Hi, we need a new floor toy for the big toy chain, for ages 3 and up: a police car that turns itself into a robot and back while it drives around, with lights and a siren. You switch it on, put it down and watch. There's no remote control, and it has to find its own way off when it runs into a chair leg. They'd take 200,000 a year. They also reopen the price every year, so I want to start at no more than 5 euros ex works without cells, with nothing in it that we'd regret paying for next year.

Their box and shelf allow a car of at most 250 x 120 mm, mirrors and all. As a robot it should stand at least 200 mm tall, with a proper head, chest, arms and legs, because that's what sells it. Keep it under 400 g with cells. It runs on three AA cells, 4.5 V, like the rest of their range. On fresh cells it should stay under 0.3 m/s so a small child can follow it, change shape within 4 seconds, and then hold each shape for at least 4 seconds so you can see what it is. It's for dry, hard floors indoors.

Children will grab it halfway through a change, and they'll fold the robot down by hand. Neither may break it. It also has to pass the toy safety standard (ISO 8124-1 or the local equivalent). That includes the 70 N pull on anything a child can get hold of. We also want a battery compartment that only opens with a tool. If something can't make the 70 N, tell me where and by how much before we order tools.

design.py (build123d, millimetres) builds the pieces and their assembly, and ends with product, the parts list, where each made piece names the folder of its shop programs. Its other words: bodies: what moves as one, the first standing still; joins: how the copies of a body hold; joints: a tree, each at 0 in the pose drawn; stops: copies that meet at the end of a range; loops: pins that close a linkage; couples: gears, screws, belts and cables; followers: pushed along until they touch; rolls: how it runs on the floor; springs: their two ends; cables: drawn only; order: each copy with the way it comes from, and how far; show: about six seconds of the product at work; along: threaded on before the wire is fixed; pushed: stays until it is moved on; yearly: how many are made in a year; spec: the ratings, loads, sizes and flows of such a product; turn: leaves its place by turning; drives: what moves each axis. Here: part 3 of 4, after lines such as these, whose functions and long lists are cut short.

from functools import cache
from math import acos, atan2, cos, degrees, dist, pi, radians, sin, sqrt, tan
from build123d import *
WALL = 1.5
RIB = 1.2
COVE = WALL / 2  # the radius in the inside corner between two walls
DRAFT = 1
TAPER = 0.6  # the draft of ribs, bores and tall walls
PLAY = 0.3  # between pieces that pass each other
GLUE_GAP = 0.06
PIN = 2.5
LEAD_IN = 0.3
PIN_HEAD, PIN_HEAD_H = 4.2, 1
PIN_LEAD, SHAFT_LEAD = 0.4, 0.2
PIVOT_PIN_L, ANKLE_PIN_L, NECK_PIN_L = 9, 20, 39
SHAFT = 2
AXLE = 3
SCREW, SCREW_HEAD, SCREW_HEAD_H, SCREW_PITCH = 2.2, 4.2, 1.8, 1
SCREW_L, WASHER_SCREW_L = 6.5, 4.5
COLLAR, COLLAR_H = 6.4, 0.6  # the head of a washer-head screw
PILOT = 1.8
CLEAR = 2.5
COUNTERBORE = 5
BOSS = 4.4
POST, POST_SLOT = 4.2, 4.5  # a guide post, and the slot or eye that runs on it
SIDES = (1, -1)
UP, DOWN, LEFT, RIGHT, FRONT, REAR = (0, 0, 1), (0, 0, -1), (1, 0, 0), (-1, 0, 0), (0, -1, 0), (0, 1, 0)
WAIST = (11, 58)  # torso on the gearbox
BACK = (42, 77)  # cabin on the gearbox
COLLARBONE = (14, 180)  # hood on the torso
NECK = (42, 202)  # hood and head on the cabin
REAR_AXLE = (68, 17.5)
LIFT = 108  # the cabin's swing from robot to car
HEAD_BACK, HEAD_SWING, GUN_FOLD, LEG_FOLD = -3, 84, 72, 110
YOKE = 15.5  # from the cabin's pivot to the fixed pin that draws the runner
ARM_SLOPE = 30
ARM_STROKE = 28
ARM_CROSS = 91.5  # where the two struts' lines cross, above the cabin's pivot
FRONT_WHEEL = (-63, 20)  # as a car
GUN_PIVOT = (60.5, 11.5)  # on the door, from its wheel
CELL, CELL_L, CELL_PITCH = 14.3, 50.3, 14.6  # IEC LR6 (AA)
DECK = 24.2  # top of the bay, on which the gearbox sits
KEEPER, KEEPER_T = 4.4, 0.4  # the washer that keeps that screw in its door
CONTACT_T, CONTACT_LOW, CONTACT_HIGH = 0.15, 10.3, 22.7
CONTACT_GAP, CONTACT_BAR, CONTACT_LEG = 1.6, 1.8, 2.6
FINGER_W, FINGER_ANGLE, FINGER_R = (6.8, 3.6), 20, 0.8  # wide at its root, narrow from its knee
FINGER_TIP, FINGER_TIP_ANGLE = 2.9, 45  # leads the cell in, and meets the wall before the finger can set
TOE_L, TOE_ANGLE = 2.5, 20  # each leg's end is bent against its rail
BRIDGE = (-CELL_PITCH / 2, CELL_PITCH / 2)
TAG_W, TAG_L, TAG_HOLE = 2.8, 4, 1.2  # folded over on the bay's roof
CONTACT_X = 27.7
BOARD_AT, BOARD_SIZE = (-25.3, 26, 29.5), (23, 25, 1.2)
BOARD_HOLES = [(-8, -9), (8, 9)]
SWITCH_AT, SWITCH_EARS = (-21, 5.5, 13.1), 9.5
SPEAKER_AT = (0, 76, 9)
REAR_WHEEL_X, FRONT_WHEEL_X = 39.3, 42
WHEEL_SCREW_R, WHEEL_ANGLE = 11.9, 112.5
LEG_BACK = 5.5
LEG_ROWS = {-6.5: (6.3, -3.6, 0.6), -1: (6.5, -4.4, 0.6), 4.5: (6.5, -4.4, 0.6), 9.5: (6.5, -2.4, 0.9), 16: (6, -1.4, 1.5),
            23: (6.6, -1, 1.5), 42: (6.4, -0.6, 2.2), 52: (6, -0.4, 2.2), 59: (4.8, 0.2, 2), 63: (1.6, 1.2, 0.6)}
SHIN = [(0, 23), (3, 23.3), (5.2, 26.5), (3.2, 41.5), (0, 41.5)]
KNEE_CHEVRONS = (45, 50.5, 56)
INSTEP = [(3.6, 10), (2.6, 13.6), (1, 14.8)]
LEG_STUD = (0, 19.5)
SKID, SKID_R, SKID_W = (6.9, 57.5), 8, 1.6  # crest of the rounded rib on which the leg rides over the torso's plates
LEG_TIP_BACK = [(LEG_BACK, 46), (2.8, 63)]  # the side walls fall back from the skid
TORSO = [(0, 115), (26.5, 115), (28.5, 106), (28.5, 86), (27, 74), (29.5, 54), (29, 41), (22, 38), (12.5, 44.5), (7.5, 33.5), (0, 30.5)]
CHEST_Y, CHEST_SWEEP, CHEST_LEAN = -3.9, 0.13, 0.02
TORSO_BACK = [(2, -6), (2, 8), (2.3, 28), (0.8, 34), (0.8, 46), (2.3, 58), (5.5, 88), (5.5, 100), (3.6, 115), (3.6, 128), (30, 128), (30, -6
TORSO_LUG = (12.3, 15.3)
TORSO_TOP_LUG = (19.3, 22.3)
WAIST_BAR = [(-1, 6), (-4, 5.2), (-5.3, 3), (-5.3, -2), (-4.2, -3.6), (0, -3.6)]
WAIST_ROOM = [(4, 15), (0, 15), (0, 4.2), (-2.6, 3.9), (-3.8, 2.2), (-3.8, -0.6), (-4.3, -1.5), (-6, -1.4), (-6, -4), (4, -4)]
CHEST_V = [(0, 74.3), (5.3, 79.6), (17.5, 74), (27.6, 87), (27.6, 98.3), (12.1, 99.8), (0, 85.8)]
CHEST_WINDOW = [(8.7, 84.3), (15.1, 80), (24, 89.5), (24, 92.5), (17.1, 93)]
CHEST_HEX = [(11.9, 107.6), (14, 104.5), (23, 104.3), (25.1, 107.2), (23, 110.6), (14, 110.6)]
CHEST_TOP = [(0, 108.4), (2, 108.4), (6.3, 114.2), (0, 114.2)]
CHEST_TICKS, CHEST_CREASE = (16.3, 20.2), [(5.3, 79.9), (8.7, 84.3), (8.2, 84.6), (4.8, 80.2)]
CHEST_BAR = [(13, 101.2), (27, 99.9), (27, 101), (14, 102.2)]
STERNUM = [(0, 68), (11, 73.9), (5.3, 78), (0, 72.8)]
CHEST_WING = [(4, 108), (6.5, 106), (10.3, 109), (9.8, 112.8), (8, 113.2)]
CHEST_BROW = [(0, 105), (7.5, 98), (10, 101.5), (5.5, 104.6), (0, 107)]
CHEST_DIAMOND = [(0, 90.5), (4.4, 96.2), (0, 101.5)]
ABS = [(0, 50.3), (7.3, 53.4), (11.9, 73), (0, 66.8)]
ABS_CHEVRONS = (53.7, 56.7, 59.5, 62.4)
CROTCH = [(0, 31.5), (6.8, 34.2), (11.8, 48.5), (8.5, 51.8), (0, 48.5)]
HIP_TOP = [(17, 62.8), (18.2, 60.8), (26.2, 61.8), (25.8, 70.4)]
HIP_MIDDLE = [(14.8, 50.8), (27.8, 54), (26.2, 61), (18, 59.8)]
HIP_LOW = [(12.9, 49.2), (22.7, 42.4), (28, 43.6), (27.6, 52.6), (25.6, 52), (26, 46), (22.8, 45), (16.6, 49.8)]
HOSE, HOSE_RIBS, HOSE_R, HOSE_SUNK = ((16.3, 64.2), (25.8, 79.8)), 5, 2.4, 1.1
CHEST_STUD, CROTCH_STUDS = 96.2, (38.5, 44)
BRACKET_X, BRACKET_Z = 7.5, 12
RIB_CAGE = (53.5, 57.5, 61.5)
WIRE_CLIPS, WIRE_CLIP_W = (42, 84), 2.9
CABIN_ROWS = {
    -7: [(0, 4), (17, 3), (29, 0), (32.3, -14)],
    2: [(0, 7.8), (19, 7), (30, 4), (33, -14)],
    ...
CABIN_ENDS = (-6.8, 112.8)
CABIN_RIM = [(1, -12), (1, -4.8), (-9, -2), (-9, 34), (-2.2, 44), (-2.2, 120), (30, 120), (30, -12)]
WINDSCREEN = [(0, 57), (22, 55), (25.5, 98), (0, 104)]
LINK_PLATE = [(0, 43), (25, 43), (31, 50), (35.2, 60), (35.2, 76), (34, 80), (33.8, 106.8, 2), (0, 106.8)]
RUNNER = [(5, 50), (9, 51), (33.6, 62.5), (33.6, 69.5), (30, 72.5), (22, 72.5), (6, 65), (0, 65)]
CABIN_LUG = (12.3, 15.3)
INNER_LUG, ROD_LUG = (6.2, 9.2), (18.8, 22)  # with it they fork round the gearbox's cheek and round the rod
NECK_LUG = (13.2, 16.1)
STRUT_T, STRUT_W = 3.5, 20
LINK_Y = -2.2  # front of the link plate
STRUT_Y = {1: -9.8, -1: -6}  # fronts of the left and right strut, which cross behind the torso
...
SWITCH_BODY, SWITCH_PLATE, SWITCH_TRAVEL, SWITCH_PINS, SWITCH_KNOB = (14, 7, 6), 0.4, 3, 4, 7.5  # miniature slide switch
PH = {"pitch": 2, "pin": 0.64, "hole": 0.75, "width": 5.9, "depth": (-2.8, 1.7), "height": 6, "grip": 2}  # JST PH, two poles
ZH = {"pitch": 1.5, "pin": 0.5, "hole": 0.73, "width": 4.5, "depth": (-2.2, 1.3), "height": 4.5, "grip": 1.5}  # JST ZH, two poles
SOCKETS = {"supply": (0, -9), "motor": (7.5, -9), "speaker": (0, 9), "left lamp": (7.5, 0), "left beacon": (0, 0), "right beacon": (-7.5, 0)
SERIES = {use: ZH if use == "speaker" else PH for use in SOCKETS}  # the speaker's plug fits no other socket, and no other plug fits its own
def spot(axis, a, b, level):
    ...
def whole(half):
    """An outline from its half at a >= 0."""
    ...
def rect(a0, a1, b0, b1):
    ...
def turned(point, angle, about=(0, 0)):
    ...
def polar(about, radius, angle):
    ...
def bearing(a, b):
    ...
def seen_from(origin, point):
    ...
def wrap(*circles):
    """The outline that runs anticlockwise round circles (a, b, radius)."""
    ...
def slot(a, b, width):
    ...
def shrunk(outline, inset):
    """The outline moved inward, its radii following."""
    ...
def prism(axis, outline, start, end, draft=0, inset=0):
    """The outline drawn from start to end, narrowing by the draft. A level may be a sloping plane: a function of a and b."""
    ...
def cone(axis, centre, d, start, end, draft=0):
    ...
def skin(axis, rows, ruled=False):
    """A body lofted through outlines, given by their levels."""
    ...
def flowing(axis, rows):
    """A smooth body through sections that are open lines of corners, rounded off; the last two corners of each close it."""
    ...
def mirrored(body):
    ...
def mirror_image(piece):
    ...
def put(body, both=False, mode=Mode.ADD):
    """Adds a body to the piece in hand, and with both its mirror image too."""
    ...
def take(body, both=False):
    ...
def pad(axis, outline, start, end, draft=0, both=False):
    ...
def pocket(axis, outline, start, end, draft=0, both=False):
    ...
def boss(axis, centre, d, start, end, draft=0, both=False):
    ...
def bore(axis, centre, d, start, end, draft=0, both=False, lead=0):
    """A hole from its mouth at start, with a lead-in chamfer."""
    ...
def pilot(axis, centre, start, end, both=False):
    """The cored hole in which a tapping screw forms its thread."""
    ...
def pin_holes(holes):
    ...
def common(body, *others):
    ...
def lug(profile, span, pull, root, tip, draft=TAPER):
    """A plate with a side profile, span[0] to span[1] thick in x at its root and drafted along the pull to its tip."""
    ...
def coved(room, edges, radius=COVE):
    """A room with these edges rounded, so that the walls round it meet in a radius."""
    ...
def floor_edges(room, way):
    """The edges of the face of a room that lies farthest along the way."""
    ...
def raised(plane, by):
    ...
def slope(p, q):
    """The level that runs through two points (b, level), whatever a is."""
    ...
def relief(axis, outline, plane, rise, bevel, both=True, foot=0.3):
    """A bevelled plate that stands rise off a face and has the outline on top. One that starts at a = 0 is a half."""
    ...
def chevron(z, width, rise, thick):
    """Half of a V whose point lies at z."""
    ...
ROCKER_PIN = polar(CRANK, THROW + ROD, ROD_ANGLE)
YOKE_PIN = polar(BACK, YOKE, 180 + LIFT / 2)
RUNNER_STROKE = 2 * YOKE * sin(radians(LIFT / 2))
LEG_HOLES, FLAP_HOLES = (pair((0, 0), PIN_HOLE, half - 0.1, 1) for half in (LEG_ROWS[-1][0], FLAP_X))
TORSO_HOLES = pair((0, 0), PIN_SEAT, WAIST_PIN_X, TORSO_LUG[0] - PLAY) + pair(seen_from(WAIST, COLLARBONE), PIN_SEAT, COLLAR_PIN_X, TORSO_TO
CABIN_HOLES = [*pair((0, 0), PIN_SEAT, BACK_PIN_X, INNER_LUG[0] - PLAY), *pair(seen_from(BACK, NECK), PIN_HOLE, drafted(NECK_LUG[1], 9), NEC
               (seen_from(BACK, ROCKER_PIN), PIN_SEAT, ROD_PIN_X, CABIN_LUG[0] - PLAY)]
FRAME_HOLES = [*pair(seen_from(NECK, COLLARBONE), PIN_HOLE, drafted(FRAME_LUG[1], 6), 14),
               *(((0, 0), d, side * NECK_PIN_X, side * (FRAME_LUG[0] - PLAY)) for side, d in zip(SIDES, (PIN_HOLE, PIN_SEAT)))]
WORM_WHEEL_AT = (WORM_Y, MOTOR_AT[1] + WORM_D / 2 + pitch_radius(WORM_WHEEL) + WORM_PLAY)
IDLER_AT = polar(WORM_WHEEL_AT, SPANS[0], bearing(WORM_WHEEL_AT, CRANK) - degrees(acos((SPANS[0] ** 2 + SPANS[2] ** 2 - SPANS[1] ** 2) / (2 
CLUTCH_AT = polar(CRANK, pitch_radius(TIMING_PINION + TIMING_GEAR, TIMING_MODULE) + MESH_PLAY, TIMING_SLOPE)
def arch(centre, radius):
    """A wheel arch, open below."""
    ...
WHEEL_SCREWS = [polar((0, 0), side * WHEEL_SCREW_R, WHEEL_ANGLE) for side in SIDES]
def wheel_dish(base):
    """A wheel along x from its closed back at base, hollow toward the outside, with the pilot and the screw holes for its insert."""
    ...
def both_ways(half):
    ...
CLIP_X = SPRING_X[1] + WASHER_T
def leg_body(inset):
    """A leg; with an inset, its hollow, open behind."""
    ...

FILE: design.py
def make_leg():
    front = lambda z0, z1: slope((z0, LEG_ROWS[z0][1]), (z1, LEG_ROWS[z1][1]))
    knee = lambda x, z: -0.9 + 0.25 * x + 0.03 * (z - KNEE_CHEVRONS[0])
    with BuildPart() as leg:
        put(leg_body(0))
        relief("y", whole(SHIN)[1:4] + whole(SHIN)[5:], front(23, 42), -1, 0.3, both=False, foot=0.9)
        take(prism("y", shrunk(whole(SHIN), 1.3), raised(front(23, 42), -2), raised(front(23, 42), -0.5)))
        for z in KNEE_CHEVRONS:
            relief("y", chevron(z, 5.2 - (z - KNEE_CHEVRONS[0]) * 0.09, -3.4, 2), knee, -0.7, 0.4, foot=1.2)
        relief("y", whole(INSTEP), front(9.5, 16), -1.1, 0.6, both=False)
        boss("y", LEG_STUD, 5.4, 0, -1.8, 10)
        take(leg_body(RIB + 0.1))
        bore("y", LEG_STUD, 3.6, -1.8, -0.9)
        boss("y", LEG_STUD, 1.6, -0.9, -1.6)
        pocket("y", rect(-7, 7, 1.4, 2.2), -5, -4.05)
        pocket("x", [(LEG_BACK + 1, -1), (LEG_BACK + 1, -8), (-0.5, -8), (-0.5, -6.2), (3, -4.6)], -8, 8)  # the heel clears the foot as it turns
        (y0, z0), (y1, z1) = LEG_TIP_BACK
        pocket("x", [(y0, z0), (y1, z1), (y1, z1 + 1), (y0 + 1, z1 + 1), (y0 + 1, z0)], -8, 8)
        skid = wrap((SKID[0] - SKID_R, SKID[1], SKID_R), (0.3, z0 - 6, 0), (y0 - 2, z0 - 6, 0))
        put(common(lug(skid, (-SKID_W / 2, SKID_W / 2), "y", 0, SKID[0] + 1), prism("x", [(0.3, z0 - 6), (9, z0 - 6), (9, z1), (y1 - 0.5, z1), (0.6, z1 - 5)], -2, 2)))
        pin_holes(LEG_HOLES)
    return leg.part


def chest(x, z):
    """y of the torso's front."""
    return CHEST_Y + CHEST_SWEEP * abs(x) - CHEST_LEAN * z


def torso_body(inset):
    """Chest plate and the channel that carries it down to the waist; with an inset, the room behind them, open at the top."""
    (x0, z0), (x1, z1), *flank = [p[:2] for p in shrunk(whole(TORSO), inset)[1:len(TORSO)]]
    x, z = x0 + (x0 - x1) * inset / 3, z0 + (z0 - z1) * inset / 3
    keel = prism("y", rect(0, 40, 20, 140), raised(chest, inset), 12)
    plate = common(prism("y", whole([(0, z), (x, z), (x1, z1), *flank]), 8, -9, DRAFT), keel.fuse(keel.mirror(Plane.YZ)))
    channel = prism("y", rect(inset - TORSO_LUG[1], TORSO_LUG[1] - inset, 3 - inset, 50), 8, inset - 1.5, DRAFT)
    return plate.fuse(channel)


def hose():
    """A ribbed hose under the arm, sunk more than half into the chest."""
    start, end = (spot("y", x, z, raised(chest, HOSE_SUNK)) for x, z in HOSE)
    pitch, neck = (end - start).length / HOSE_RIBS, HOSE_R - 0.7
    with BuildPart(mode=Mode.PRIVATE) as ribs:
        with BuildSketch(Plane.XZ):
            with BuildLine():
                for k in range(HOSE_RIBS):
                    ThreePointArc((neck, k * pitch), (HOSE_R, (k + 0.5) * pitch), (neck, (k + 1) * pitch))
                Polyline((neck, HOSE_RIBS * pitch), (0, HOSE_RIBS * pitch + 1), (0, -1), (neck, 0))
            make_face()
        revolve(axis=Axis.Z)
    return common(ribs.part.moved(Location(Plane(start, z_dir=end - start, x_dir=(end - start).cross(Vector(0, 1, 0))))), prism("y", rect(0, 40, 50, 90), -9, raised(chest, 0.3)))


def make_torso():
    top = seen_from(WAIST, COLLARBONE)
    waist = lambda half, draft: prism("y", rect(-half, half, -9, 30), 8, -7, draft)
    with BuildPart() as torso:
        put(torso_body(0))
        relief("y", CHEST_V, chest, -2, 0.5)
        pocket("y", CHEST_WINDOW, raised(chest, -2.1), raised(chest, 0.2), 12, both=True)
        relief("y", shrunk(CHEST_HEX, -1.7), chest, -0.7, 0.3)
        relief("y", CHEST_HEX, chest, -1.5, 0.4)
        for outline, rise in ((CHEST_TOP, 1.2), (CHEST_WING, 1), (CHEST_BROW, 0.8), (CHEST_DIAMOND, 1.2), (ABS, 2), (CROTCH, 1), (HIP_TOP, 1), (HIP_MIDDLE, 1.6), (HIP_LOW, 1)):
            relief("y", outline, chest, -rise, 0.35)
        for outline in (CHEST_BAR, STERNUM, *(rect(x - 0.5, x + 0.5, 112.9, 114.3) for x in CHEST_TICKS)):
            relief("y", outline, chest, -0.6, 0.15)
        pocket("y", chevron(CHEST_TOP[0][1] + 2.4, 2.4, 2.8, 0.8), raised(chest, -1.5), raised(chest, -0.8), both=True)
        pocket("y", CHEST_CREASE, raised(chest, -2.2), raised(chest, -1.7), both=True)
        face = chest(0, CHEST_STUD)
        boss("y", (0, CHEST_STUD), 6.2, face, face - 1.6, 15)
        bore("y", (0, CHEST_STUD), 4.6, face - 1.6, face - 1.25)
        boss("y", (0, CHEST_STUD), 3.8, face - 1.25, face - 2, 15)
        for k, z in enumerate(ABS_CHEVRONS):
            pocket("y", chevron(z, 5.2 - 0.3 * k, 2.2, 1), raised(chest, -2.5), raised(chest, -1.3), both=True)
        pocket("y", rect(-3, 3, 35.5, 46.5), -8, chest(0, 40) - 0.2)
        for z in CROTCH_STUDS:
            boss("y", (0, z), 3.2, chest(0, 40), chest(0, 40) - 1.1, 20)
        for z in RIB_CAGE:
            x = 9.3 + 0.22 * (z - RIB_CAGE[0])
            relief("y", [(x, z), (x + 3.4, z - 2.4), (x + 3.9, z - 0.2), (x + 0.5, z + 2.2)], chest, -0.7, 0.2)
        put(hose(), both=True)
        # The bar over the waist pins, and the bracket above it
        put(common(prism("x", WAIST_BAR, -20, 20), waist(TORSO_LUG[1], DRAFT)))
        pocket("y", rect(-13, 13, 0, 1), -6, -4.9)
        shelf = [(-1, BRACKET_Z), (-4.2, BRACKET_Z + 0.2), (-4.2, BRACKET_Z + 1.4)]
        pad("x", [*shelf, (-1, BRACKET_Z + 1.6)], -BRACKET_X, BRACKET_X)
        pad("x", [*shelf, (-1, BRACKET_Z + 9)], BRACKET_X - RIB, BRACKET_X, both=True)
        pad("x", [(-1, BRACKET_Z + 4.6), (-2.8, BRACKET_Z + 4.7), (-2.8, BRACKET_Z + 5.7), (-1, BRACKET_Z + 5.8)], -BRACKET_X + 0.5, BRACKET_X - 0.5)
        pad("y", rect(BRACKET_X - 3.2, BRACKET_X - 3.2 + RIB, WAIST_BAR[0][1] - 1, BRACKET_Z + 0.5), -1, -3, DRAFT, both=True)
        take(torso_body(WALL))
        pocket("x", TORSO_BACK, -40, 40)
        pocket("y", rect(-40, 40, TORSO[0][1] - 0.25, top[1]), 9, -9)
        put(common(prism("x", wrap((-1.2, 14, 0), (-4, 0, 0), (0, 0, 3.4), (1.9, 14, 0)), -20, 20), waist(TORSO_LUG[1], DRAFT)))
        take(common(prism("x", WAIST_ROOM, -20, 20), waist(TORSO_LUG[0] + 0.15, TAPER)))
        put(lug(wrap((-3, 104, 0), (4, 108, 0), (*top, 3.3), (-3, 115, 0)), TORSO_TOP_LUG, "y", -4, 7), both=True)
        pin_holes(TORSO_HOLES)
        for z in WIRE_CLIPS:  # pairs of pegs grip the lamps' wires
            boss("y", (WIRE_CLIP_W / 2 + 1.1, z), 2.2, chest(0, z) + WALL, chest(0, z) + WALL + 3, both=True)
    return torso.part


def along_strut(side, t, across=0):
    """(x, z) on the cabin, t down the strut's line from the middle and across it upward."""
    x, z = turned((t, across), -ARM_SLOPE)
    return side * x, ARM_CROSS + z


@cache
def cabin_body(inset):
    """Windscreen and roof; with an inset, the room under them."""
    rows = {}
    for z, row in CABIN_ROWS.items():
        half = [p[:2] for p in shrunk(whole(row), inset)[:len(row)]]
        half[-1:] = [(half[-1][0], -8), (half[-1][0], -14)]
        rows[z] = [(-x, y) for x, y in half[:0:-1]] + half + [(half[-1][0], -16 - inset), (-half[-1][0], -16 - inset)]
    return common(flowing("z", rows), prism("y", rect(-50, 50, *CABIN_ENDS), -10, 25, TAPER, inset))


def cabin_post(centre, front, d=BOSS):
    """A boss that hangs from the roof, cored by its screw's pilot."""
    put(common(cone("y", centre, d + 2 * (20 - front) * tan(radians(TAPER)), 20, front, TAPER), cabin_body(WALL / 2)))
    take(common(cone("y", centre, PILOT, front, 20, TAPER), cabin_body(WALL + 0.3)))


def make_cabin():
    neck, rocker = seen_from(BACK, NECK), seen_from(BACK, ROCKER_PIN)
    with BuildPart() as cabin:
        put(cabin_body(0))
        take(coved(cabin_body(WALL), floor_edges(cabin_body(WALL), UP).filter_by(GeomType.BSPLINE)))
        add(prism("x", CABIN_RIM, -50, 50), mode=Mode.INTERSECT)
        take(prism("y", whole(WINDSCREEN), 25, 5, DRAFT).cut(cabin_body(0).moved(Location((0, -0.4, 0)))))
        pocket("y", rect(INNER_LUG[0] - 0.1, CABIN_LUG[0], -9, -0.8), -10, 9, both=True)  # the gearbox's cheeks, the runner and the rod pass here
        pocket("y", rect(-INNER_LUG[1], INNER_LUG[1], -9, -0.8), -10, RUNNER_Y + RUNNER_T + 0.7)
        pocket("y", rect(CABIN_LUG[1], ROD_LUG[0], -9, -3.5), -10, 9)
        # A fork at each pivot, and on the left a forked rocker; lugs at the neck, whose front edges lift the head
        seat = [(9, -5, 0), (14, 22, 0), (-3, 12, 0)]
        room = cabin_body(WALL / 2).fuse(prism("x", rect(-25, 0, -8, 30), -25, 25))
        plate = lambda span, *circles: common(lug(wrap(*circles), span, "y", 14, -19), room)
        for span in (CABIN_LUG, ROD_LUG):
            put(plate(span, *seat, (*rocker, 3.6), (0, 0, 4.2)))
        put(plate(CABIN_LUG, *seat, (0, 0, 4.2)).mirror(Plane.YZ))
        put(plate(INNER_LUG, (10, 4, 0), *seat[1:], (0, 0, 4.2)), both=True)
        put(lug(wrap((FLAP_TAIL[0], 113, 0), (LINK_Y, 107.5, 0), (8.3, 107, 0), (7.5, 113, 0), (*neck, -FLAP_TAIL[0])), NECK_LUG, "y", 9, -4), both=True)
        under_top = cabin.edges().filter_by(Axis.Y, tolerance=2).filter_by_position(Axis.Z, CABIN_ENDS[1] - WALL - 0.3, CABIN_ENDS[1] - WALL)
        fillet([edge for edge in under_top if abs(edge.center().X) < NECK_LUG[1]], COVE)
        pin_holes(CABIN_HOLES)
        pocket("y", rect(24.5, 40, -9, PIN_HEAD / 2 + 0.4), 10, -10, both=True)  # the pins go in here
        bore("x", (0, 0), PIN_HEAD + PLAY, *ROD_LUG)
        # Guides of the runner, and bosses for the link plate
        for z, half in (*((z, FORK_X) for z in RUNNER_POSTS), (RUNNER_REST, 18)):
            put(common(prism("y", rect(-half, half, z - WALL / 2 - 0.1, z + WALL / 2 + 0.1), 20, RUNNER_Y + RUNNER_T + 0.2, TAPER), cabin_body(WALL / 2)))
        for z in RUNNER_POSTS:
            cabin_post((0, z), RUNNER_Y - 0.2, POST)
        for x, z in LINK_SCREWS:
            for side in SIDES:
                cabin_post((side * x, z), LINK_Y + WALL)
    return cabin.part


def make_link_plate():
    back = LINK_Y + WALL
    with BuildPart() as plate:  # closes the cabin over the runner, and guides the struts
        pad("y", whole(LINK_PLATE), LINK_Y, back)
        for side in SIDES:
            pocket("y", slot(strut_peg(side, 0), strut_peg(side, ARM_STROKE), STRUT_PEG + 0.2), LINK_Y, back)  # takes the ramp's side thrust close to the runner, so the strut isn't twisted
            for t in STRUT_POSTS:
                boss("y", along_strut(side, t), STRUT_SEAT, LINK_Y, STRUT_Y[side] + STRUT_T + 0.1, DRAFT)
                boss("y", along_strut(side, t), POST + 0.05, STRUT_Y[side] + STRUT_T + 0.1, STRUT_Y[side] - 0.2, TAPER)
                pilot("y", along_strut(side, t), STRUT_Y[side] - 0.2, back)
        for centre in LINK_SCREWS:
            bore("y", centre, CLEAR, LINK_Y, back, both=True)
    return plate.part


def strut_peg(side, out):
    """(x, z) of the peg on a strut's lower rail, with the arm out by so much."""
    x, across = STRUT_PEG_AT
    return along_strut(side, (x - across * sin(radians(ARM_SLOPE))) / cos(radians(ARM_SLOPE)) + out, across)

def make_runner():
    back, z = RUNNER_Y + RUNNER_T, seen_from(BACK, YOKE_PIN)[1]
    inner, outer = strut_peg(1, 0), strut_peg(1, ARM_STROKE)
    with BuildPart() as runner:  # its two ramps spread the arms as the yoke pin draws it down
        pad("y", whole([(0, z - 4.9), (FORK_X, z - 4.9), *RUNNER]), RUNNER_Y, back)
        pocket("y", slot((0, RUNNER_POSTS[0] - RUNNER_STROKE - 0.3), (0, RUNNER_POSTS[1] + 0.3), POST_SLOT), RUNNER_Y, back)
        pocket("y", slot((inner[0], inner[1] - RUNNER_STROKE), outer, STRUT_PEG + 0.3), RUNNER_Y, back, both=True)
        for way in SIDES:  # the fork on the yoke pin
            near, tip = z + way * (PIN / 2 + 0.05), -YOKE - 2.5
            prong = [(RUNNER_Y, near), (tip + 1, near + way * 0.15), (tip, near + way * 0.7), (tip, near + way * 1.8), (RUNNER_Y, near + way * 3.4)]
            put(lug(prong, (0.1 - FORK_X, FORK_X - 0.1), "y", RUNNER_Y, tip))
        rib = [(RUNNER_Y, z + 2), (RUNNER_Y - 3, z + 2.2), (RUNNER_Y - 3, z + 16), (RUNNER_Y, z + 28)]
        put(lug(rib, (FORK_X - 1.5, FORK_X - 0.2), "y", RUNNER_Y, RUNNER_Y - 3), both=True)
    return runner.part


def strut(side):
    """An arm's slotted strut, drawn in, with the foot that carries its door."""
    front, back, end = STRUT_Y[side], STRUT_Y[side] + STRUT_T, STRUT_END / cos(radians(ARM_SLOPE))
    first, skew = STRUT_POSTS[0] - ARM_STROKE, STRUT_W / 2 * tan(radians(ARM_SLOPE))
    line = lambda t, across=0: along_strut(side, t, across)
    with BuildPart() as bar:
        pad("y", [(*line(first - 5, -STRUT_W / 2), 3), line(end + skew, -STRUT_W / 2), line(end - skew, STRUT_W / 2), (*line(first - 5, STRUT_W / 2), 3)], back, front, TAPER)
        pocket("y", slot(line(first - 0.05), line(STRUT_POSTS[1] + 0.05), POST_SLOT), back, front, -TAPER)
        pocket("y", [line(t, STRUT_W / 2 - inset) for t, inset in ((first, 1.2), (end - skew - 4, 1.2), (end - skew - 4, 2), (first, 2))], front, front + 0.3)  # a line along the upper edge
        z = line(end)[1]
        foot = wrap((front + 1, z + skew + 5.5, 0), (*FOOT_HOLES[1], 3), (*FOOT_HOLES[0], 3), (front + 1, z - skew - 4.5, 0))
        put(lug(foot, sorted((side * (STRUT_END - FOOT_T), side * STRUT_END)), "y", front + 1, -16, TAPER))
        for centre in FOOT_HOLES:
            bore("x", centre, CLEAR, side * (STRUT_END + 1), side * (STRUT_END - FOOT_T - 1))
        boss("y", strut_peg(side, 0), STRUT_PEG + 0.1, back, RUNNER_Y + RUNNER_T, TAPER)
        if side > 0:  # the longer peg has a thicker root
            boss("y", strut_peg(side, 0), STRUT_PEG + 0.8, back, LINK_Y - 0.5, DRAFT)
    return bar.part


def make_left_strut():
    return strut(1)


def make_right_strut():
    return strut(-1)


# ---- Doors and guns
def on_door(point):
    """Where a point (y, z) of the cabin lies on the shut door."""
    y, z = turned(point, LIFT)
    return seen_from(FRONT_WHEEL, (BACK[0] + y, BACK[1] + z))


GUN_ANGLE = LIFT  # level when the robot stands


@cache
def door_body(inset):
    """All that lies inside the door's outer face, or an inset further in."""
    return skin("y", {y: [(x - inset, z) for x, z in row] + [(30 - inset, row[-1][1]), (30 - inset, row[0][1])] for y, row in DOOR_ROWS.items()})


@cache
def make_left_door():
    inner = lambda body: put(common(body, door_body(WALL / 2)))
    seat = FRONT_WHEEL_X + WALL
    with BuildPart() as door:
        put(common(prism("x", DOOR, 40, 55, TAPER), door_body(-DOOR_FLARE)))
        take(prism("x", DOOR_FLANK, 52, 42, 20, -1.5).cut(door_body(0)))
        take(prism("x", DOOR_CREASE, 52, 44, DRAFT).cut(door_body(0.4)))
        take(door_body(WALL))
        inner(prism("x", rect(19.2, 72, DOOR_SILL + 0.1, DOOR_SILL + WALL + 0.3), 50, SILL_X, TAPER))
        pocket("x", rect(*SILL_SLOT[:2], DOOR_SILL - 1, DOOR_SILL + 3), SILL_X, SILL_SLOT[2])
        inner(prism("x", WING_TOP, 50, 39.5, TAPER))
        inner(common(cone("x", (0, 0), 2 * (DOOR_ARCH + WALL + 0.3), 50, seat, 2), prism("x", rect(0, 30, DOOR_SILL + 0.2, 14), 50, 30, TAPER)))
        bore("x", (0, 0), 2 * DOOR_ARCH + 0.4, 52, FRONT_WHEEL_X - 0.5, 2)
        put(skin("x", {46: MIRROR, 52: MIRROR_TIP}, ruled=True))
        for centre in LINER_SCREWS:
            y, z = centre  # the boss enters the liner, which rests on its two ribs
            inner(cone("x", centre, BOSS + 0.1, 50, LINER_SEAT + 0.1, TAPER))
            inner(prism("x", rect(y - COLLAR / 2 - 0.4, y + COLLAR / 2 + 0.4, z - RIB / 2, z + RIB / 2), 50, seat, TAPER))
            take(common(cone("x", centre, PILOT, LINER_SEAT, 50, TAPER), door_body(0.9)))
    return door.part


def make_right_door():
    return mirror_image(make_left_door())


@cache
def make_left_liner():
    """The door's inner panel, with the dummy wheel, the gun's post and stop, and the bosses for the strut."""
    face, back, eye = FRONT_WHEEL_X, FRONT_WHEEL_X + WALL, GUN_X + GUN_EYE_T / 2 + 0.2
    with BuildPart() as liner:
        pad("x", LINER, face, back)
        put(wheel_dish(face))
        for outline in (LINER_FLANGE, NECK_RIB):
            pad("x", outline, face, face - FLANGE_H)
        for centre in WHEEL_SCREWS:
            bore("x", centre, CLEAR, face, back)
        for centre in LINER_SCREWS:
            boss("x", centre, COLLAR + 0.6, face, LINER_SEAT)
            bore("x", centre, BOSS + 0.2, LINER_SEAT, back)
        boss("x", GUN_PIVOT, POST + 1.8, face, eye, DRAFT)
        boss("x", GUN_PIVOT, POST + 0.05, eye, 2 * GUN_X - eye, TAPER)
        pilot("x", GUN_PIVOT, 2 * GUN_X - eye, back)
        pad("x", [turned((GUN_PIVOT[0] + y, GUN_PIVOT[1] + z), GUN_ANGLE, GUN_PIVOT) for y, z in rect(*GUN_STOP)], face, GUN_X - 1, TAPER)
        for centre in map(on_door, FOOT_HOLES):
            boss("x", centre, BOSS, face, STRUT_END, DRAFT)
            boss("x", centre, BOSS, back, STRUT_END + SCREW_L - FOOT_T + 0.5)
            pilot("x", centre, STRUT_END, STRUT_END + SCREW_L - FOOT_T + 0.5)
    return liner.part


def make_right_liner():
    return mirror_image(make_left_liner())


def make_gun():
    half, r = GUN_T / 2, BARREL_D / 2
    with BuildPart() as gun:
        pad("x", GUN, 0, half - 0.5, 6, both=True)
        for outline in GUN_PANELS:
            pad("x", outline, half - 0.5, half, 30, both=True)
        pocket("x", rect(-16, -9, BARREL_Z - 0.8, BARREL_Z + 1.2), half, 0.8, 10, both=True)
        bore("x", (0, 0), 9.6, half + 1, GUN_EYE_T / 2, both=True)
        boss("x", (0, 0), 7.8, -GUN_EYE_T / 2, GUN_EYE_T / 2)
        bore("x", (0, 0), POST_SLOT, -half, half)
        with BuildSketch(Plane.XY.offset(BARREL_Z)):  # barrel, with a band and the muzzle
            with BuildLine():
                Polyline((0, -24), (r, -24), (r, -28), (r + 0.4, -28.3), (r + 0.4, -30), (r, -30.3), (r, MUZZLE + 2), (r - 0.6, MUZZLE), (0, MUZZLE), close=True)
            make_face()
        revolve(axis=Axis((0, 0, BARREL_Z), (0, 1, 0)))
        pad("x", GUN_RAIL, -1, 1)
        pad("x", MUZZLE_BLOCK, 0, half, 8, both=True)
        pad("x", [(-33.8, BARREL_Z), (-34.5, BARREL_Z + 3.8), (-36, BARREL_Z + 3.8), (-36.4, BARREL_Z)], -0.55, 0.55)  # sight
    return gun.part


# ---- Hood and head
@cache
def bonnet(drop):
    """All that lies under the hood's top, or so much lower."""
    return skin("y", {y + 0.5 * drop: whole([(x - 0.5 * drop * (x > 40), z - drop) for x, z in row] + [(row[-1][0], -40)]) for y, row in HOOD_ROWS.items()})


@cache
def hood_body():
    return common(bonnet(0), prism("z", whole(HOOD_PLAN), LIP, 20, 1.5))


@cache
def hood_room():
    return common(bonnet(WALL), prism("z", whole(HOOD_ROOM), LIP - 1, 20, 1.5))


def grille_room():
    """What the mould's front slide takes out from between the beak and the splitter."""
    return common(prism("y", whole(GRILLE), -20, -80, -TAPER), prism("z", whole([*GRILLE_FLOOR, (36, -90), (0, -90)]), -40, 10))


def corner_vents():
    """The recesses in the bumper's corner blocks, which the same slide cores."""
    return [vent for outline in CORNER_VENTS for vent in mirrored(prism("y", outline, CORNER_FLOOR, -80, -TAPER))]


def lamp_window(inset=0):
    return prism("z", LAMP, LAMP_LOW, 20, -DRAFT, inset)


def make_hood():
    with BuildPart() as hood:
        put(hood_body())
        take(grille_room())
        pad("z", whole(SPLITTER), LIP, LIP + WALL)
        # In the grille: a bar across, a post, two slanting fins, two stays, two ties and two corner blocks
        put(common(prism("y", whole(GRILLE_BAR), -30, -50, TAPER, -0.1),
                   prism("z", whole([(x, y - 2.2) for x, y in GRILLE_FLOOR] + [(36, -20), (0, -20)]), -30, 0)))
        pad("y", rect(-2.3, 2.3, LIP + 1, -15), -42, -44.4)
        put(common(prism("y", GRILLE_FIN, -38, -53, TAPER), prism("x", [(-38, -13), (-45, -13), (-52, LIP), (-38, LIP)], 0, 30)), both=True)
        put(common(prism("y", GRILLE_STAY, -34, -50, TAPER),
                   prism("z", [(10, -44.4), (36, -35.4), (36, -20), (10, -20)], -30, 0)), both=True)
        put(common(prism("y", rect(*GRILLE_TIE), -34, -40, TAPER), prism("z", whole([(x, y - 1.6) for x, y in GRILLE_FLOOR] + [(36, -20), (0, -20)]), -30, 0)), both=True)
        put(common(prism("z", CORNER_BLOCK, LIP + 1, -18, 4), prism("y", CORNER_FACE, -32, -42, TAPER)), both=True)
        for vent in corner_vents():
            take(vent)
        put(common(prism("x", CANARD, 40, 50), prism("z", rect(44, 48, -40, 0), LIP, 0, DRAFT)), both=True)
        take(hood_room().cut(*mirrored(prism("z", SCOOP, 15, -10, DRAFT, -WALL).cut(bonnet(WALL + SCOOP_DEPTH)))))
        take(prism("z", whole(HATCH), 12, -8, TAPER, -0.1))
        pocket("x", arch(HOOD_ARCH, HOOD_ARCH_R), 38, 52, both=True)
        take(lamp_window(), both=True)
        for x, y, z in FRAME_SCREWS:
            put(common(cone("z", (x, y), BOSS + 0.4, 10, z + WALL, TAPER), bonnet(WALL / 2)), both=True)
            take(common(cone("z", (x, y), PILOT, z + WALL, 10, TAPER), bonnet(WALL + SCOOP_DEPTH)), both=True)
        take(prism("z", SCOOP, 15, -10, DRAFT).cut(bonnet(SCOOP_DEPTH)), both=True)  # air scoops, each with a vent at its rear
        pocket("z", SCOOP_VENT, 10, 0, DRAFT, both=True)
        take(prism("z", BONNET_SEAM, 10, -12).cut(bonnet(0.35)), both=True)
    return hood.part


@cache
def make_left_lens():
    with BuildPart() as lens:
        put(common(hood_body(), lamp_window(GLUE_GAP)))
        take(common(bonnet(WALL), prism("z", LENS_ROOM, LIP, 20, 1.5)))
        for outline in LAMP_FACETS:
            take(prism("z", outline, 15, -10).cut(bonnet(0.35)))
        for x in LAMP_FLUTES:
            face = slope(*HOOD_PLAN[3:5])(0, x)
            pocket("z", [(x - 0.9, face - 0.3), (x + 0.9, face), (x, face + 1)], 0, LAMP_LOW + 1.5 * RIB, TAPER)
        pad("z", rect(*LENS_LIP), LAMP_LOW, LAMP_LOW + RIB)
    return lens.part


def make_right_lens():
    return mirror_image(make_left_lens())


def make_hood_frame():
    collar = seen_from(NECK, COLLARBONE)
    (_, _, low), (_, _, high) = FRAME_SCREWS
    with BuildPart() as frame:  # carries the hood's three pins and its lamps
        pad("x", FRAME_SIDE, -45, 45)
        add(prism("z", whole(FRAME_PLAN), low, 0, TAPER), mode=Mode.INTERSECT)
        put(lug(wrap((-5, high + 1, 0), (3.3, high + 1, 0), (0, 0, 3.2)), (FRAME_LUG[0], FRAME_LUG[1] + 0.5), "z", high + 1, 4), both=True)
        put(lug(wrap((collar[0] + 3.4, low + 1, 0), (collar[0] - 4, low + 1, 0), (*collar, 3)), (14.6, FRAME_LUG[1]), "z", low + 1, -26), both=True)
        y, z, x = FLAP_TAIL  # two fingers before the flap's tails keep the head from falling back
        touch, foot = turned((y - TAIL_T, z), HEAD_BACK)
        pad("z", rect(FLAP_X + 0.5, FRAME_LUG[1], touch - TAIL_STOP_T, touch), high + WALL, foot - 0.3, TAPER, both=True)
        pin_holes(FRAME_HOLES)
        bore("z", FRAME_WIRES, 2.4, low, low + WALL, both=True)
        for x, y, z in FRAME_SCREWS:
            bore("z", (x, y), CLEAR, z, z + WALL, both=True)
        bore("z", LAMP_AT, LED + GLUE_GAP, low, low + WALL, both=True, lead=0.2)
        shut = [turned((CAP_FRONT, z), HEAD_SWING) for z in (CAP_LOW, CAP_HIGH)]  # the head rests on this when the flap is shut
        put(common(prism("z", rect(-4, 4, shut[1][0] - 1, shut[1][0] + 1.6), low, 0, DRAFT), prism("z", rect(-5, 5, -40, -20), low, slope(*shut))))
    return frame.part


def on_flap(outline):
    """An outline given across and along the flap, as (y, z) with the head up."""
    return [turned(p, FLAP_LEAN) for p in outline]


def make_flap():
    inner, under = FLAP_X - WALL, lambda by: prism("x", on_flap(rect(-40, FLAP_PLANE + by, -40, 50)), -20, 20)
    box = whole([(0, FLAP_TOP), (CAP_X + 0.6, FLAP_TOP), (FLAP_X, 22), (FLAP_X, -12)])
    y, z, x = FLAP_TAIL
    ears = [(FACE_Y, 40), (FACE_Y, 3), (y - TAIL_T, -1), (y - TAIL_T, z), (y, z), (3, -2), (4, 0.5), (14, 0.7), (14, 40)]
    with BuildPart() as flap:
        put(common(prism("y", rect(-FLAP_X, FLAP_X, -12, FLAP_TOP), FACE_Y, 14, TAPER), under(WALL), prism("x", ears, -20, 20)))
        room = common(prism("y", box, FACE_Y, 14, TAPER, WALL), under(0))
        take(coved(room, room.faces().sort_by(SortBy.AREA)[-2:].sort_by(Axis.Y)[-1].edges()))
        take(common(prism("y", [(CAP_X + 0.3, FLAP_TOP + 1), (FLAP_X + 0.3, 21), (FLAP_X + 3, FLAP_TOP + 1)], FACE_Y, 0, TAPER), under(0)), both=True)
        pad("y", rect(inner + 0.5, x, z, z + 3.5), y - TAIL_T, y, both=True)  # tails, on thickened ears
        put(common(prism("y", rect(inner - WALL, inner + 0.5, -12, 2.6), 10, FACE_Y, TAPER), prism("x", ears, -20, 20), under(0.2)), both=True)
        pin_holes(FLAP_HOLES)
        pocket("y", rect(inner - 0.5, FLAP_X + 1, FLAP_WIRES[1] - 0.9, FLAP_WIRES[1] + 0.9), FACE_Y, FLAP_WIRES[0] + 0.9, DRAFT, both=True)
        centre = (0, FACE_SCREW_Z)
        put(common(cone("y", centre, COUNTERBORE + 2 * RIB + 0.3, 8, FACE_Y + 2, TAPER), under(WALL / 2)))
        bore("y", centre, COUNTERBORE + 0.3, 8, FACE_Y + 2 + WALL, TAPER)
        bore("y", centre, CLEAR, FACE_Y, 0)
        put(common(cone("y", (0, FACE_PEG_Z), 2.6, 10, FACE_Y - 2, TAPER), under(WALL / 2)))
    return flap.part


@cache
def skull(inset):
    """The head's dome; with an inset, its hollow."""
    rings = []
    for y, share in FACE_ROWS.items():
        outline = [(x * share, FACE_MIDDLE + (z - FACE_MIDDLE) * share ** 0.75) for x, z in whole(FACE)]
        points = [spot("y", x, z, y + inset * (1.05 - share) * 1.3) for x, z, _ in shrunk(outline, inset * min(1, share + 0.1))]
        rings.append(Wire([Edge.make_spline(points, periodic=True)]))
    return Solid.make_loft(rings)


def make_head():
    mask = lambda rise: skull(0).moved(Location((0, -rise, 0)))
    with BuildPart() as face:
        put(skull(0))
        for outline, rise in ((whole(CREST), 0.6), (whole(BROW), 1.1), (whole(NOSE), 1.6), (whole(MOUTH), 1.7)):
            put(common(prism("y", outline, -10, -24, DRAFT), mask(rise)))
        put(common(prism("y", CHEEK, -10, -24, DRAFT), mask(1.3)), both=True)
        put(common(cone("y", JAW, 4, -10, -24, DRAFT), mask(1.2)), both=True)
        for z in TEMPLE_RIBS:
            put(common(prism("y", [(6.2, z + 0.5), (9.6, z - 0.5), (9.4, z + 0.7), (6.2, z + 1.7)], -10, -24, DRAFT), mask(0.9)), both=True)
        for outline, rise in ((EYE, -0.55), (CHEEK_VENT, -0.5), (rect(0.6, 1.8, 4.2, 9.2), 0.9)):
            take(prism("y", outline, -24, -10, TAPER).cut(mask(rise)), both=True)
        pad("y", EAR, FACE_Y, -14, 4, both=True)
        pad("y", whole(GORGET), FACE_Y, FACE_Y - 2, 10)
        pad("y", whole(THROAT), FACE_Y - 2, -14, 8)
        pocket("y", rect(-1.9, 1.9, -1.8, 4), FACE_Y, -12.3, 6)
        take(skull(WALL + 0.4))
        pocket("y", rect(-20, 20, CAP_LOW, 40), FACE_Y, -25, -TAPER)  # seat of the light cap
        boss("y", (0, FACE_SCREW_Z), BOSS + 0.3, -19, FACE_Y + 2, TAPER)
        put(common(cone("y", (0, FACE_SCREW_Z), CAP_EYE - 0.8, -20, FACE_Y - WALL, TAPER), skull(0).moved(Location((0, 0.6, 0)))))  # the cap's eye rests on this
        pilot("y", (0, FACE_SCREW_Z), FACE_Y + 2, -17.5)
        put(common(cone("y", (0, FACE_PEG_Z), BOSS + 0.4, -20, FACE_Y, TAPER), skull(0).moved(Location((0, 0.6, 0)))))
        bore("y", (0, FACE_PEG_Z), 2.4, FACE_Y, -16, TAPER)
    return face.part


def make_light_cap():
    with BuildPart() as cap:
        pad("y", whole([(CAP_X + 1, CAP_LOW), (CAP_X, CAP_HIGH, 1.5)]), FACE_Y, CAP_FRONT, TAPER)
        chamfer(cap.faces().sort_by(Axis.Y)[0].edges(), 0.5)
        pad("y", rect(-CAP_TAB_W / 2, CAP_TAB_W / 2, FACE_SCREW_Z, CAP_LOW + 0.1), FACE_Y, FACE_Y - WALL)
        for end in (FACE_Y - WALL, FACE_Y + 2):
            boss("y", (0, FACE_SCREW_Z), CAP_EYE, FACE_Y, end, DRAFT)
        bore("y", (0, FACE_SCREW_Z), BOSS + 0.25, FACE_Y - WALL, FACE_Y + 2, TAPER, lead=0.2)
        bore("y", BEACON, LED + 2 * GLUE_GAP, FACE_Y, FACE_Y - LED_L - 0.1, TAPER, both=True)
        bore("y", BEACON, LED_FLANGE + 0.1, FACE_Y, FACE_Y - LED_FLANGE_H, both=True)
        pocket("y", rect(-1.8, 1.8, CAP_LOW + RIB, CAP_HIGH - RIB), FACE_Y, FACE_Y - 5, DRAFT)
    return cap.part


# ---- Pins, shafts, springs and contacts
def shaft(d, length):
    with BuildPart() as rod:
        boss("z", (0, 0), d, 0, length)
        chamfer(rod.edges().filter_by(GeomType.CIRCLE), SHAFT_LEAD)
    return rod.part


def headed_pin(length):
    """Its head stands on z = 0, and stops the press; the knurl lies under the head, so only the smooth end passes the running holes."""
    with BuildPart() as pin:
        boss("z", (0, 0), PIN, 0, -length)
        chamfer(pin.edges().group_by(Axis.Z)[0], PIN_LEAD)
        boss("z", (0, 0), PIN_HEAD, 0, PIN_HEAD_H)
        chamfer(pin.edges().group_by(Axis.Z)[-1], LEAD_IN)
    return pin.part


def make_gear_shaft():
    return shaft(SHAFT, SHAFT_L)


def make_cross_shaft():
    return shaft(SHAFT, CROSS_SHAFT_L)


def make_yoke_pin():
    return headed_pin(ANKLE_PIN_L)


def make_clutch_shaft():
    """Along z as it lies along x. Its collar stops the clutch and, with the clip's groove, holds the spring's thrust."""
    d, thick = CLUTCH_COLLAR
    with BuildPart() as rod:
        boss("z", (0, 0), CLUTCH_SHAFT, *CLUTCH_SHAFT_X)
        chamfer(rod.edges().filter_by(GeomType.CIRCLE), SHAFT_LEAD)
        boss("z", (0, 0), d, SECTOR_X[0] - thick, SECTOR_X[0])
        take(cone("z", (0, 0), d, CLIP_X, CLIP_X + CLIP_T + 0.04).cut(cone("z", (0, 0), CLIP_GROOVE, *CLUTCH_SHAFT_X)))
    return rod.part


def make_drive_axle():
    return shaft(AXLE, DRIVE_AXLE_L)


def make_rear_axle():
    return shaft(AXLE, REAR_AXLE_L)


def make_pivot_pin():
    return headed_pin(PIVOT_PIN_L)


def make_ankle_pin():
    return headed_pin(ANKLE_PIN_L)


def make_neck_pin():
    return headed_pin(NECK_PIN_L)


def make_clutch_spring():
    length = SPRING_X[1] - SPRING_X[0]
    with BuildPart() as spring:
        boss("z", (0, 0), SPRING_D, 0, length)
        bore("z", (0, 0), SPRING_D - 2 * SPRING_WIRE, 0, length)
    return spring.part


LEG_COIL = LEG_COIL_TURNS * LEG_COIL_PITCH


def make_leg_spring():
    """A torsion spring on the ankle pin: one arm lies in the heel, the other in the rear body's notch."""
    down, back = LEG_SPRING_ARMS
    with BuildPart() as spring:
        boss("x", (0, 0), 2 * LEG_COIL_R + LEG_WIRE + 0.04, -(LEG_COIL + LEG_WIRE) / 2 - 0.02, (LEG_COIL + LEG_WIRE) / 2 + 0.02)
        bore("x", (0, 0), 2 * LEG_COIL_R - LEG_WIRE - 0.04, -LEG_COIL, LEG_COIL)
        boss("z", (LEG_COIL / 2, -LEG_COIL_R), LEG_WIRE, 0, -down)
        boss("y", (-LEG_COIL / 2, LEG_COIL_R), LEG_WIRE, 0, back)
    return spring.part


def strip_outline(path):
    """The section of a bent strip whose back runs through the corners of a path."""
    pts = [Vector(*p) for p in path]
    ways = [(b - a).normalized() for a, b in zip(pts, pts[1:])]
    back, face = [], []
    for p, u, v in zip(pts, ways[:1] + ways, ways + ways[-1:]):
        turn = u.cross(v).Z
        q = p + Vector(u.Y + v.Y, -u.X - v.X) * (CONTACT_T / (1 + u.dot(v)))
        back.append((p.X, p.Y, (FINGER_R + CONTACT_T * (turn < 0)) * (abs(turn) > 1e-6)))
        face.append((q.X, q.Y, (FINGER_R + CONTACT_T * (turn > 0)) * (abs(turn) > 1e-6)))
    return back + face[::-1]


def finger_path():
    """The corners of a finger's back, as (x, z): root, first bend, knee and tip."""
    root, bend = (0, CONTACT_HIGH - CONTACT_BAR), (0, CONTACT_HIGH - CONTACT_BAR - 0.3)
    half, lean = radians(FINGER_ANGLE + FINGER_TIP_ANGLE) / 2, radians(FINGER_TIP_ANGLE - FINGER_ANGLE) / 2
    reach = CONTACT_X - CELL_L / 2 - CONTACT_T + FINGER_R * (cos(lean) / cos(half) - 1)
    knee = (-reach, bend[1] - reach / tan(radians(FINGER_ANGLE)))
    return root, bend, knee, polar(knee, FINGER_TIP, FINGER_TIP_ANGLE - 90)


def toe_path():
    bend = (0, CONTACT_LOW + TOE_L)
    return (0, CONTACT_HIGH - CONTACT_BAR), bend, polar(bend, TOE_L, -90 - TOE_ANGLE)


TAG_Z = DECK + CONTACT_T + 0.05  # top of a folded tag
TAG_TOP = TAG_Z + TAG_L - 2 * (FINGER_R + CONTACT_T) + pi / 2 * (FINGER_R + CONTACT_T / 2)  # and its end before it is folded


def contact(cells, folded=True):
    """A strip on the bay's end wall, x = 0, with a leg at each side, a finger on each cell, and a tag that passes the roof and is folded over."""
    half, (root, bend, knee, tip) = (len(cells) * CELL_PITCH - CONTACT_GAP) / 2, finger_path()
    tag = [(-TAG_L, TAG_Z), (0, TAG_Z), (0, CONTACT_HIGH)] if folded else [(0, TAG_TOP), (0, CONTACT_HIGH)]
    with BuildPart() as strip:
        pad("x", rect(-half, half, root[1], CONTACT_HIGH), 0, -CONTACT_T)
        for side in SIDES:
            pad("y", strip_outline(toe_path()), side * half, side * (half - CONTACT_LEG))
        for y in cells:
            taper = [(y + side * width / 2, z) for side in SIDES for width, z in
                     ((FINGER_W[0], root[1]), (FINGER_W[0], bend[1] - 0.3), (FINGER_W[1], knee[1] + 0.6), (FINGER_W[1], 0))[::side]]
            put(common(prism("y", strip_outline([root, bend, knee, tip]), y - FINGER_W[0], y + FINGER_W[0]), prism("x", taper, 1, -5)))
        pad("y", strip_outline(tag), -TAG_W / 2, TAG_W / 2)
        if len(cells) == 1:  # for the wire
            take(cone("z", (TAG_W / 2 - TAG_L, 0), TAG_HOLE, DECK, TAG_TOP) if folded else cone("x", (0, TAG_TOP - TAG_W / 2), TAG_HOLE, 1, -1))
    return strip.part


def make_bridge_contact():
    return contact(BRIDGE)


def make_end_contact():
    return contact([0])


# ---- Bought parts and the board
def screw(length, collar=0):
    """A pan-head tapping screw with a cross recess, or one with a washer head."""
    with BuildPart() as part:
        with BuildSketch(Plane.XZ):
            with BuildLine():
                rim = [(collar / 2, 0), (collar / 2, COLLAR_H), (SCREW_HEAD / 2, COLLAR_H)] if collar else [(SCREW_HEAD / 2, 0)]
                Polyline((0, -length), (0.2, -length), (SCREW / 2, 0.8 * SCREW - length), (SCREW / 2, 0), *rim, (SCREW_HEAD / 2, 1.05), (1.4, SCREW_HEAD_H), (0, SCREW_HEAD_H), close=True)
            make_face()
        revolve(axis=Axis.Z)
        for a, b in ((1.1, 0.25), (0.25, 1.1)):
            pocket("z", rect(-a, a, -b, b), SCREW_HEAD_H, SCREW_HEAD_H - 0.9)
    return part.part


def make_screw():
    return screw(SCREW_L)


def make_washer_screw():
    return screw(WASHER_SCREW_L, COLLAR)


def make_keeper():
    with BuildPart() as washer:
        boss("z", (0, 0), KEEPER, 0, KEEPER_T)
        bore("z", (0, 0), PILOT, 0, KEEPER_T)
    return washer.part


def make_washer():
    with BuildPart() as washer:
        boss("z", (0, 0), WASHER, 0, WASHER_T)
        bore("z", (0, 0), WASHER_HOLE, 0, WASHER_T)
    return washer.part


def make_clip():
    with BuildPart() as clip:
        boss("z", (0, 0), CLIP, 0, CLIP_T)
        bore("z", (0, 0), CLIP_GROOVE, 0, CLIP_T)
        pocket("z", both_ways([(0, CLIP_MOUTH / 2), (1.4, CLIP_MOUTH / 2), (CLIP / 2, CLIP_GROOVE / 2)]), 0, CLIP_T)
    return clip.part


def make_cell():
    with BuildPart() as cell:
        boss("z", (0, 0), CELL, 0, CELL_L - 1.2)
        chamfer(cell.edges().filter_by(GeomType.CIRCLE), 0.4)
        boss("z", (0, 0), 5.1, CELL_L - 1.2, CELL_L)
    return cell.part


def make_led():
    with BuildPart() as led:
        boss("z", (0, 0), LED, 0, LED_L)
        fillet(led.edges().group_by(Axis.Z)[-1], LED / 2 - 0.05)
        boss("z", (0, 0), LED_FLANGE, 0, LED_FLANGE_H)
        pad("z", rect(LED_LEAD - 0.25, LED_LEAD + 0.25, -0.25, 0.25), 0, -LED_LEAD_L, both=True)
    return led.part

def motor_can(play, start, end):
    """The can's section along y, round with two flats."""
    return common(cone("y", (0, 0), MOTOR_D + 2 * play, start, end), prism("y", rect(-20, 20, -MOTOR_FLATS / 2 - play, MOTOR_FLATS / 2 + play), start, end))


def make_motor():
    with BuildPart() as motor:
        put(motor_can(0, 0, MOTOR_L - MOTOR_CAP))
        fillet(motor.faces().sort_by(Axis.Y)[0].edges(), 0.9)
        put(motor_can(-0.3, MOTOR_L - MOTOR_CAP, MOTOR_L))  # end cap
        boss("y", (0, 0), MOTOR_BOSS, -MOTOR_BOSS_H, MOTOR_L + MOTOR_BOSS_H)
        bore("y", (0, 0), SHAFT + 0.04, *MOTOR_SHAFT)
        x, y = MOTOR_TAG
        pad("z", rect(x - 1, x + 1, y - 0.2, y + 0.2), 0, MOTOR_FLATS / 2 + 2.5, both=True)
    return motor.part


def make_motor_shaft():
    """Both ends come knurled, for pinion and worm."""
    with BuildPart() as rotor:
        boss("y", (0, 0), SHAFT, *MOTOR_SHAFT)
        chamfer(rotor.edges().filter_by(GeomType.CIRCLE), 0.2)
    return rotor.part


def make_switch():
    length, width, height = SWITCH_BODY
    with BuildPart() as switch:
        pad("z", rect(-SWITCH_EARS - 2.2, SWITCH_EARS + 2.2, -width / 2, width / 2), 0, SWITCH_PLATE)
        pad("z", rect(-length / 2, length / 2, -width / 2, width / 2), 0, height)
        pocket("z", rect(-1.5 - SWITCH_TRAVEL / 2, 1.5 + SWITCH_TRAVEL / 2, -1.55, 1.55), 0, 2)
        bore("z", (SWITCH_EARS, 0), CLEAR - 0.2, 0, SWITCH_PLATE, both=True)
        for k in (-1, 0, 1):
            pad("z", rect(k * SWITCH_PINS - 0.2, k * SWITCH_PINS + 0.2, -0.8, 0.8), height, height + 3)
    return switch.part


def make_switch_knob():
    with BuildPart() as knob:
        pad("z", rect(-1.5, 1.5, -1.5, 1.5), 1.95, -SWITCH_KNOB)
    return knob.part


def make_speaker_basket():
    a, b, g = SPEAKER_D / 2 - SPEAKER_RIM - 0.8, SPEAKER_FLOOR / 2, -SPEAKER_RIM_H
    with BuildPart() as basket:
        with BuildSketch(Plane.XZ):  # 0.5 mm sheet, pressed to a tray with a flat rim
            with BuildLine():
                Polyline((0, -SPEAKER_TRAY), (b, -SPEAKER_TRAY), (a, g), (SPEAKER_D / 2, g), (SPEAKER_D / 2, g - 0.5), (a + 0.5, g - 0.5), (b + 0.4, -SPEAKER_TRAY - 0.5),
                         (0, -SPEAKER_TRAY - 0.5), close=True)
            make_face()
        revolve(axis=Axis.Z)
        with PolarLocations((SPEAKER_CUP + SPEAKER_FLOOR) / 4, 6):
            Cylinder(SPEAKER_VENT / 2, 100, mode=Mode.SUBTRACT)
        boss("z", (0, 0), SPEAKER_CUP, -SPEAKER_H, -SPEAKER_TRAY)  # the magnet in its cup
        fillet(basket.edges().group_by(Axis.Z)[0], 0.5)
    return basket.part


def make_speaker_cone():
    a, g, c = SPEAKER_D / 2 - SPEAKER_RIM, -SPEAKER_RIM_H, SPEAKER_CUP * 0.36
    roll, low = 0.07 * SPEAKER_D, -SPEAKER_TRAY + 0.6
    with BuildPart() as diaphragm:
        with BuildSketch(Plane.XZ):  # rim, roll, cone and dome
            with BuildLine():
                for up in (0, 0.25):
                    Line((a - 0.02, g + up), (a - 0.8, g + up))
                    ThreePointArc((a - 0.8, g + up), (a - 0.8 - roll / 2, g + up + 0.1 * roll), (a - 0.8 - roll, g + up))
                    Line((a - 0.8 - roll, g + up), (c, low + up))
                    ThreePointArc((c, low + up), (c / 2, low + up + 0.19 * c), (0, low + up + 0.25 * c))
                Line((a - 0.02, g), (a - 0.02, g + 0.25))
                Line((0, low + 0.25 * c), (0, low + 0.25 * c + 0.25))
            make_face()
        revolve(axis=Axis.Z)
    return diaphragm.part


def make_speaker_gasket():
    with BuildPart() as gasket:
        boss("z", (0, 0), SPEAKER_D, 0, -SPEAKER_RIM_H)
        bore("z", (0, 0), SPEAKER_D - 2 * SPEAKER_RIM, 0, -SPEAKER_RIM_H)
    return gasket.part


SPEAKER_PAD = (SPEAKER_CUP * 0.1, -(SPEAKER_FLOOR + SPEAKER_CUP) / 4, -SPEAKER_TRAY - 1.3)


def make_speaker_terminals():
    x, y, z = SPEAKER_PAD
    with BuildPart() as terminals:
        pad("z", rect(-2.5, 2.5, y - 1.8, y + 1.8), z + 0.8, z + 0.2)
        boss("z", (x, y), 2.1, z + 0.2, z, both=True)  # solder
    return terminals.part


def socket(series):
    half, (front, back), top = series["width"] / 2, series["depth"], series["height"]
    with BuildPart() as header:
        pad("z", rect(-half, half, front, back), 0, top)
        pocket("z", rect(0.5 - half, half - 0.5, front + 0.5, back - 0.5), top, 1.5)
        pocket("z", rect(-0.6, 0.6, back - 0.7, back + 0.3), top, 1.5)  # keyway
        boss("z", (series["pitch"] / 2, 0), series["pin"], -3.4, 0, both=True)
    return header.part


def plug(series):
    half, (front, back), top, pitch = series["width"] / 2, series["depth"], series["height"], series["pitch"]
    with BuildPart() as housing:
        pad("z", rect(0.48 - half, half - 0.48, front + 0.5, back - 0.5), 1.5, top)  # grips in its socket
        pad("z", rect(-0.5, 0.5, back - 0.5, back), 2, top)  # key
        pad("z", rect(-half, half, front, back), top, top + series["grip"])
        pocket("z", rect(0.15 * pitch, 0.85 * pitch, -0.45 * pitch, 0.45 * pitch), top + series["grip"], top + 1, both=True)
    return housing.part


def make_socket():
    return socket(PH)


def make_plug():
    return plug(PH)


def make_speaker_socket():
    return socket(ZH)


def make_speaker_plug():
    return plug(ZH)


def make_board():
    with BuildPart() as board:
        with BuildSketch():
            Rectangle(*BOARD_SIZE[:2])
            with Locations(*BOARD_HOLES):
                Circle(CLEAR / 2, mode=Mode.SUBTRACT)
            for use, (x, y) in SOCKETS.items():
                with Locations(*[(x + side * SERIES[use]["pitch"] / 2, y) for side in SIDES]):
                    Circle(SERIES[use]["hole"] / 2, mode=Mode.SUBTRACT)
        extrude(amount=BOARD_SIZE[2])
    return board.part


def chip(length, width, height):
    with BuildPart() as part:
        pad("z", rect(-length / 2, length / 2, -width / 2, width / 2), 0, height)
    return part.part


def make_lamp_resistor():
    return chip(2, 1.25, 0.5)


def make_motor_fuse():
    return chip(3.2, 1.6, 0.7)


# ---- Placing
def at(point, way=UP):
    """Puts a piece's origin on the point and its z along the way."""
    return Location(Plane(point, z_dir=way, x_dir=REAR if way[0] else LEFT))


def on_axis(centre, x=0, angle=0):
    return Location((x, *centre), (angle, 0, 0))


def facing(side):
    return Rot(0, 0, 90 - 90 * side)


def outward(side):
    return side, 0, 0


def arm_way(side):
    x, z = turned((1, 0), -ARM_SLOPE)
    return side * x, 0, z


def arm_out(side):
    return on_axis(BACK) * Pos(Vector(arm_way(side)) * ARM_STROKE)


def door_at(side):
    return arm_out(side) * Rot(-LIFT, 0, 0) * on_axis(seen_from(BACK, FRONT_WHEEL))


def meshing(pinion_angle, pinion_at, wheel_at, teeth, pinion=PINION):
    """The angle at which a wheel's teeth stand in the gaps of its pinion."""
    line = bearing(pinion_at, wheel_at)
    return line + 180 - (180 - (line - pinion_angle) * pinion) / teeth


def nearest(angle, step, to):
    return angle + step * round((to - angle) / step)


WORM_WHEEL_ANGLE = -90
IDLER_ANGLE = meshing(WORM_WHEEL_ANGLE, WORM_WHEEL_AT, IDLER_AT, IDLER)
CRANK_GEAR_ANGLE = meshing(IDLER_ANGLE, IDLER_AT, CRANK, CRANK_GEAR)
CLUTCH_ANGLE = nearest(meshing(CRANK_GEAR_ANGLE, CRANK, CLUTCH_AT, TIMING_GEAR, TIMING_PINION), 360 / TIMING_GEAR, TIMING_SLOPE + 180 - SECTOR_LEAD)
WHEELS = [(on_axis(REAR_AXLE, side * REAR_WHEEL_X) * facing(side), WHEEL_ANGLE) for side in SIDES]
WHEELS += [(door_at(side) * Pos(side * FRONT_WHEEL_X, 0, 0) * facing(side), side * WHEEL_ANGLE) for side in SIDES]
BOARD_TOP = Pos(BOARD_AT) * Pos(0, 0, BOARD_SIZE[2])
PH_PLACES = [BOARD_TOP * Pos(centre) for use, centre in SOCKETS.items() if SERIES[use] is PH]
SPEAKER_PLACE = Location(SPEAKER_AT, (180, 0, 0))
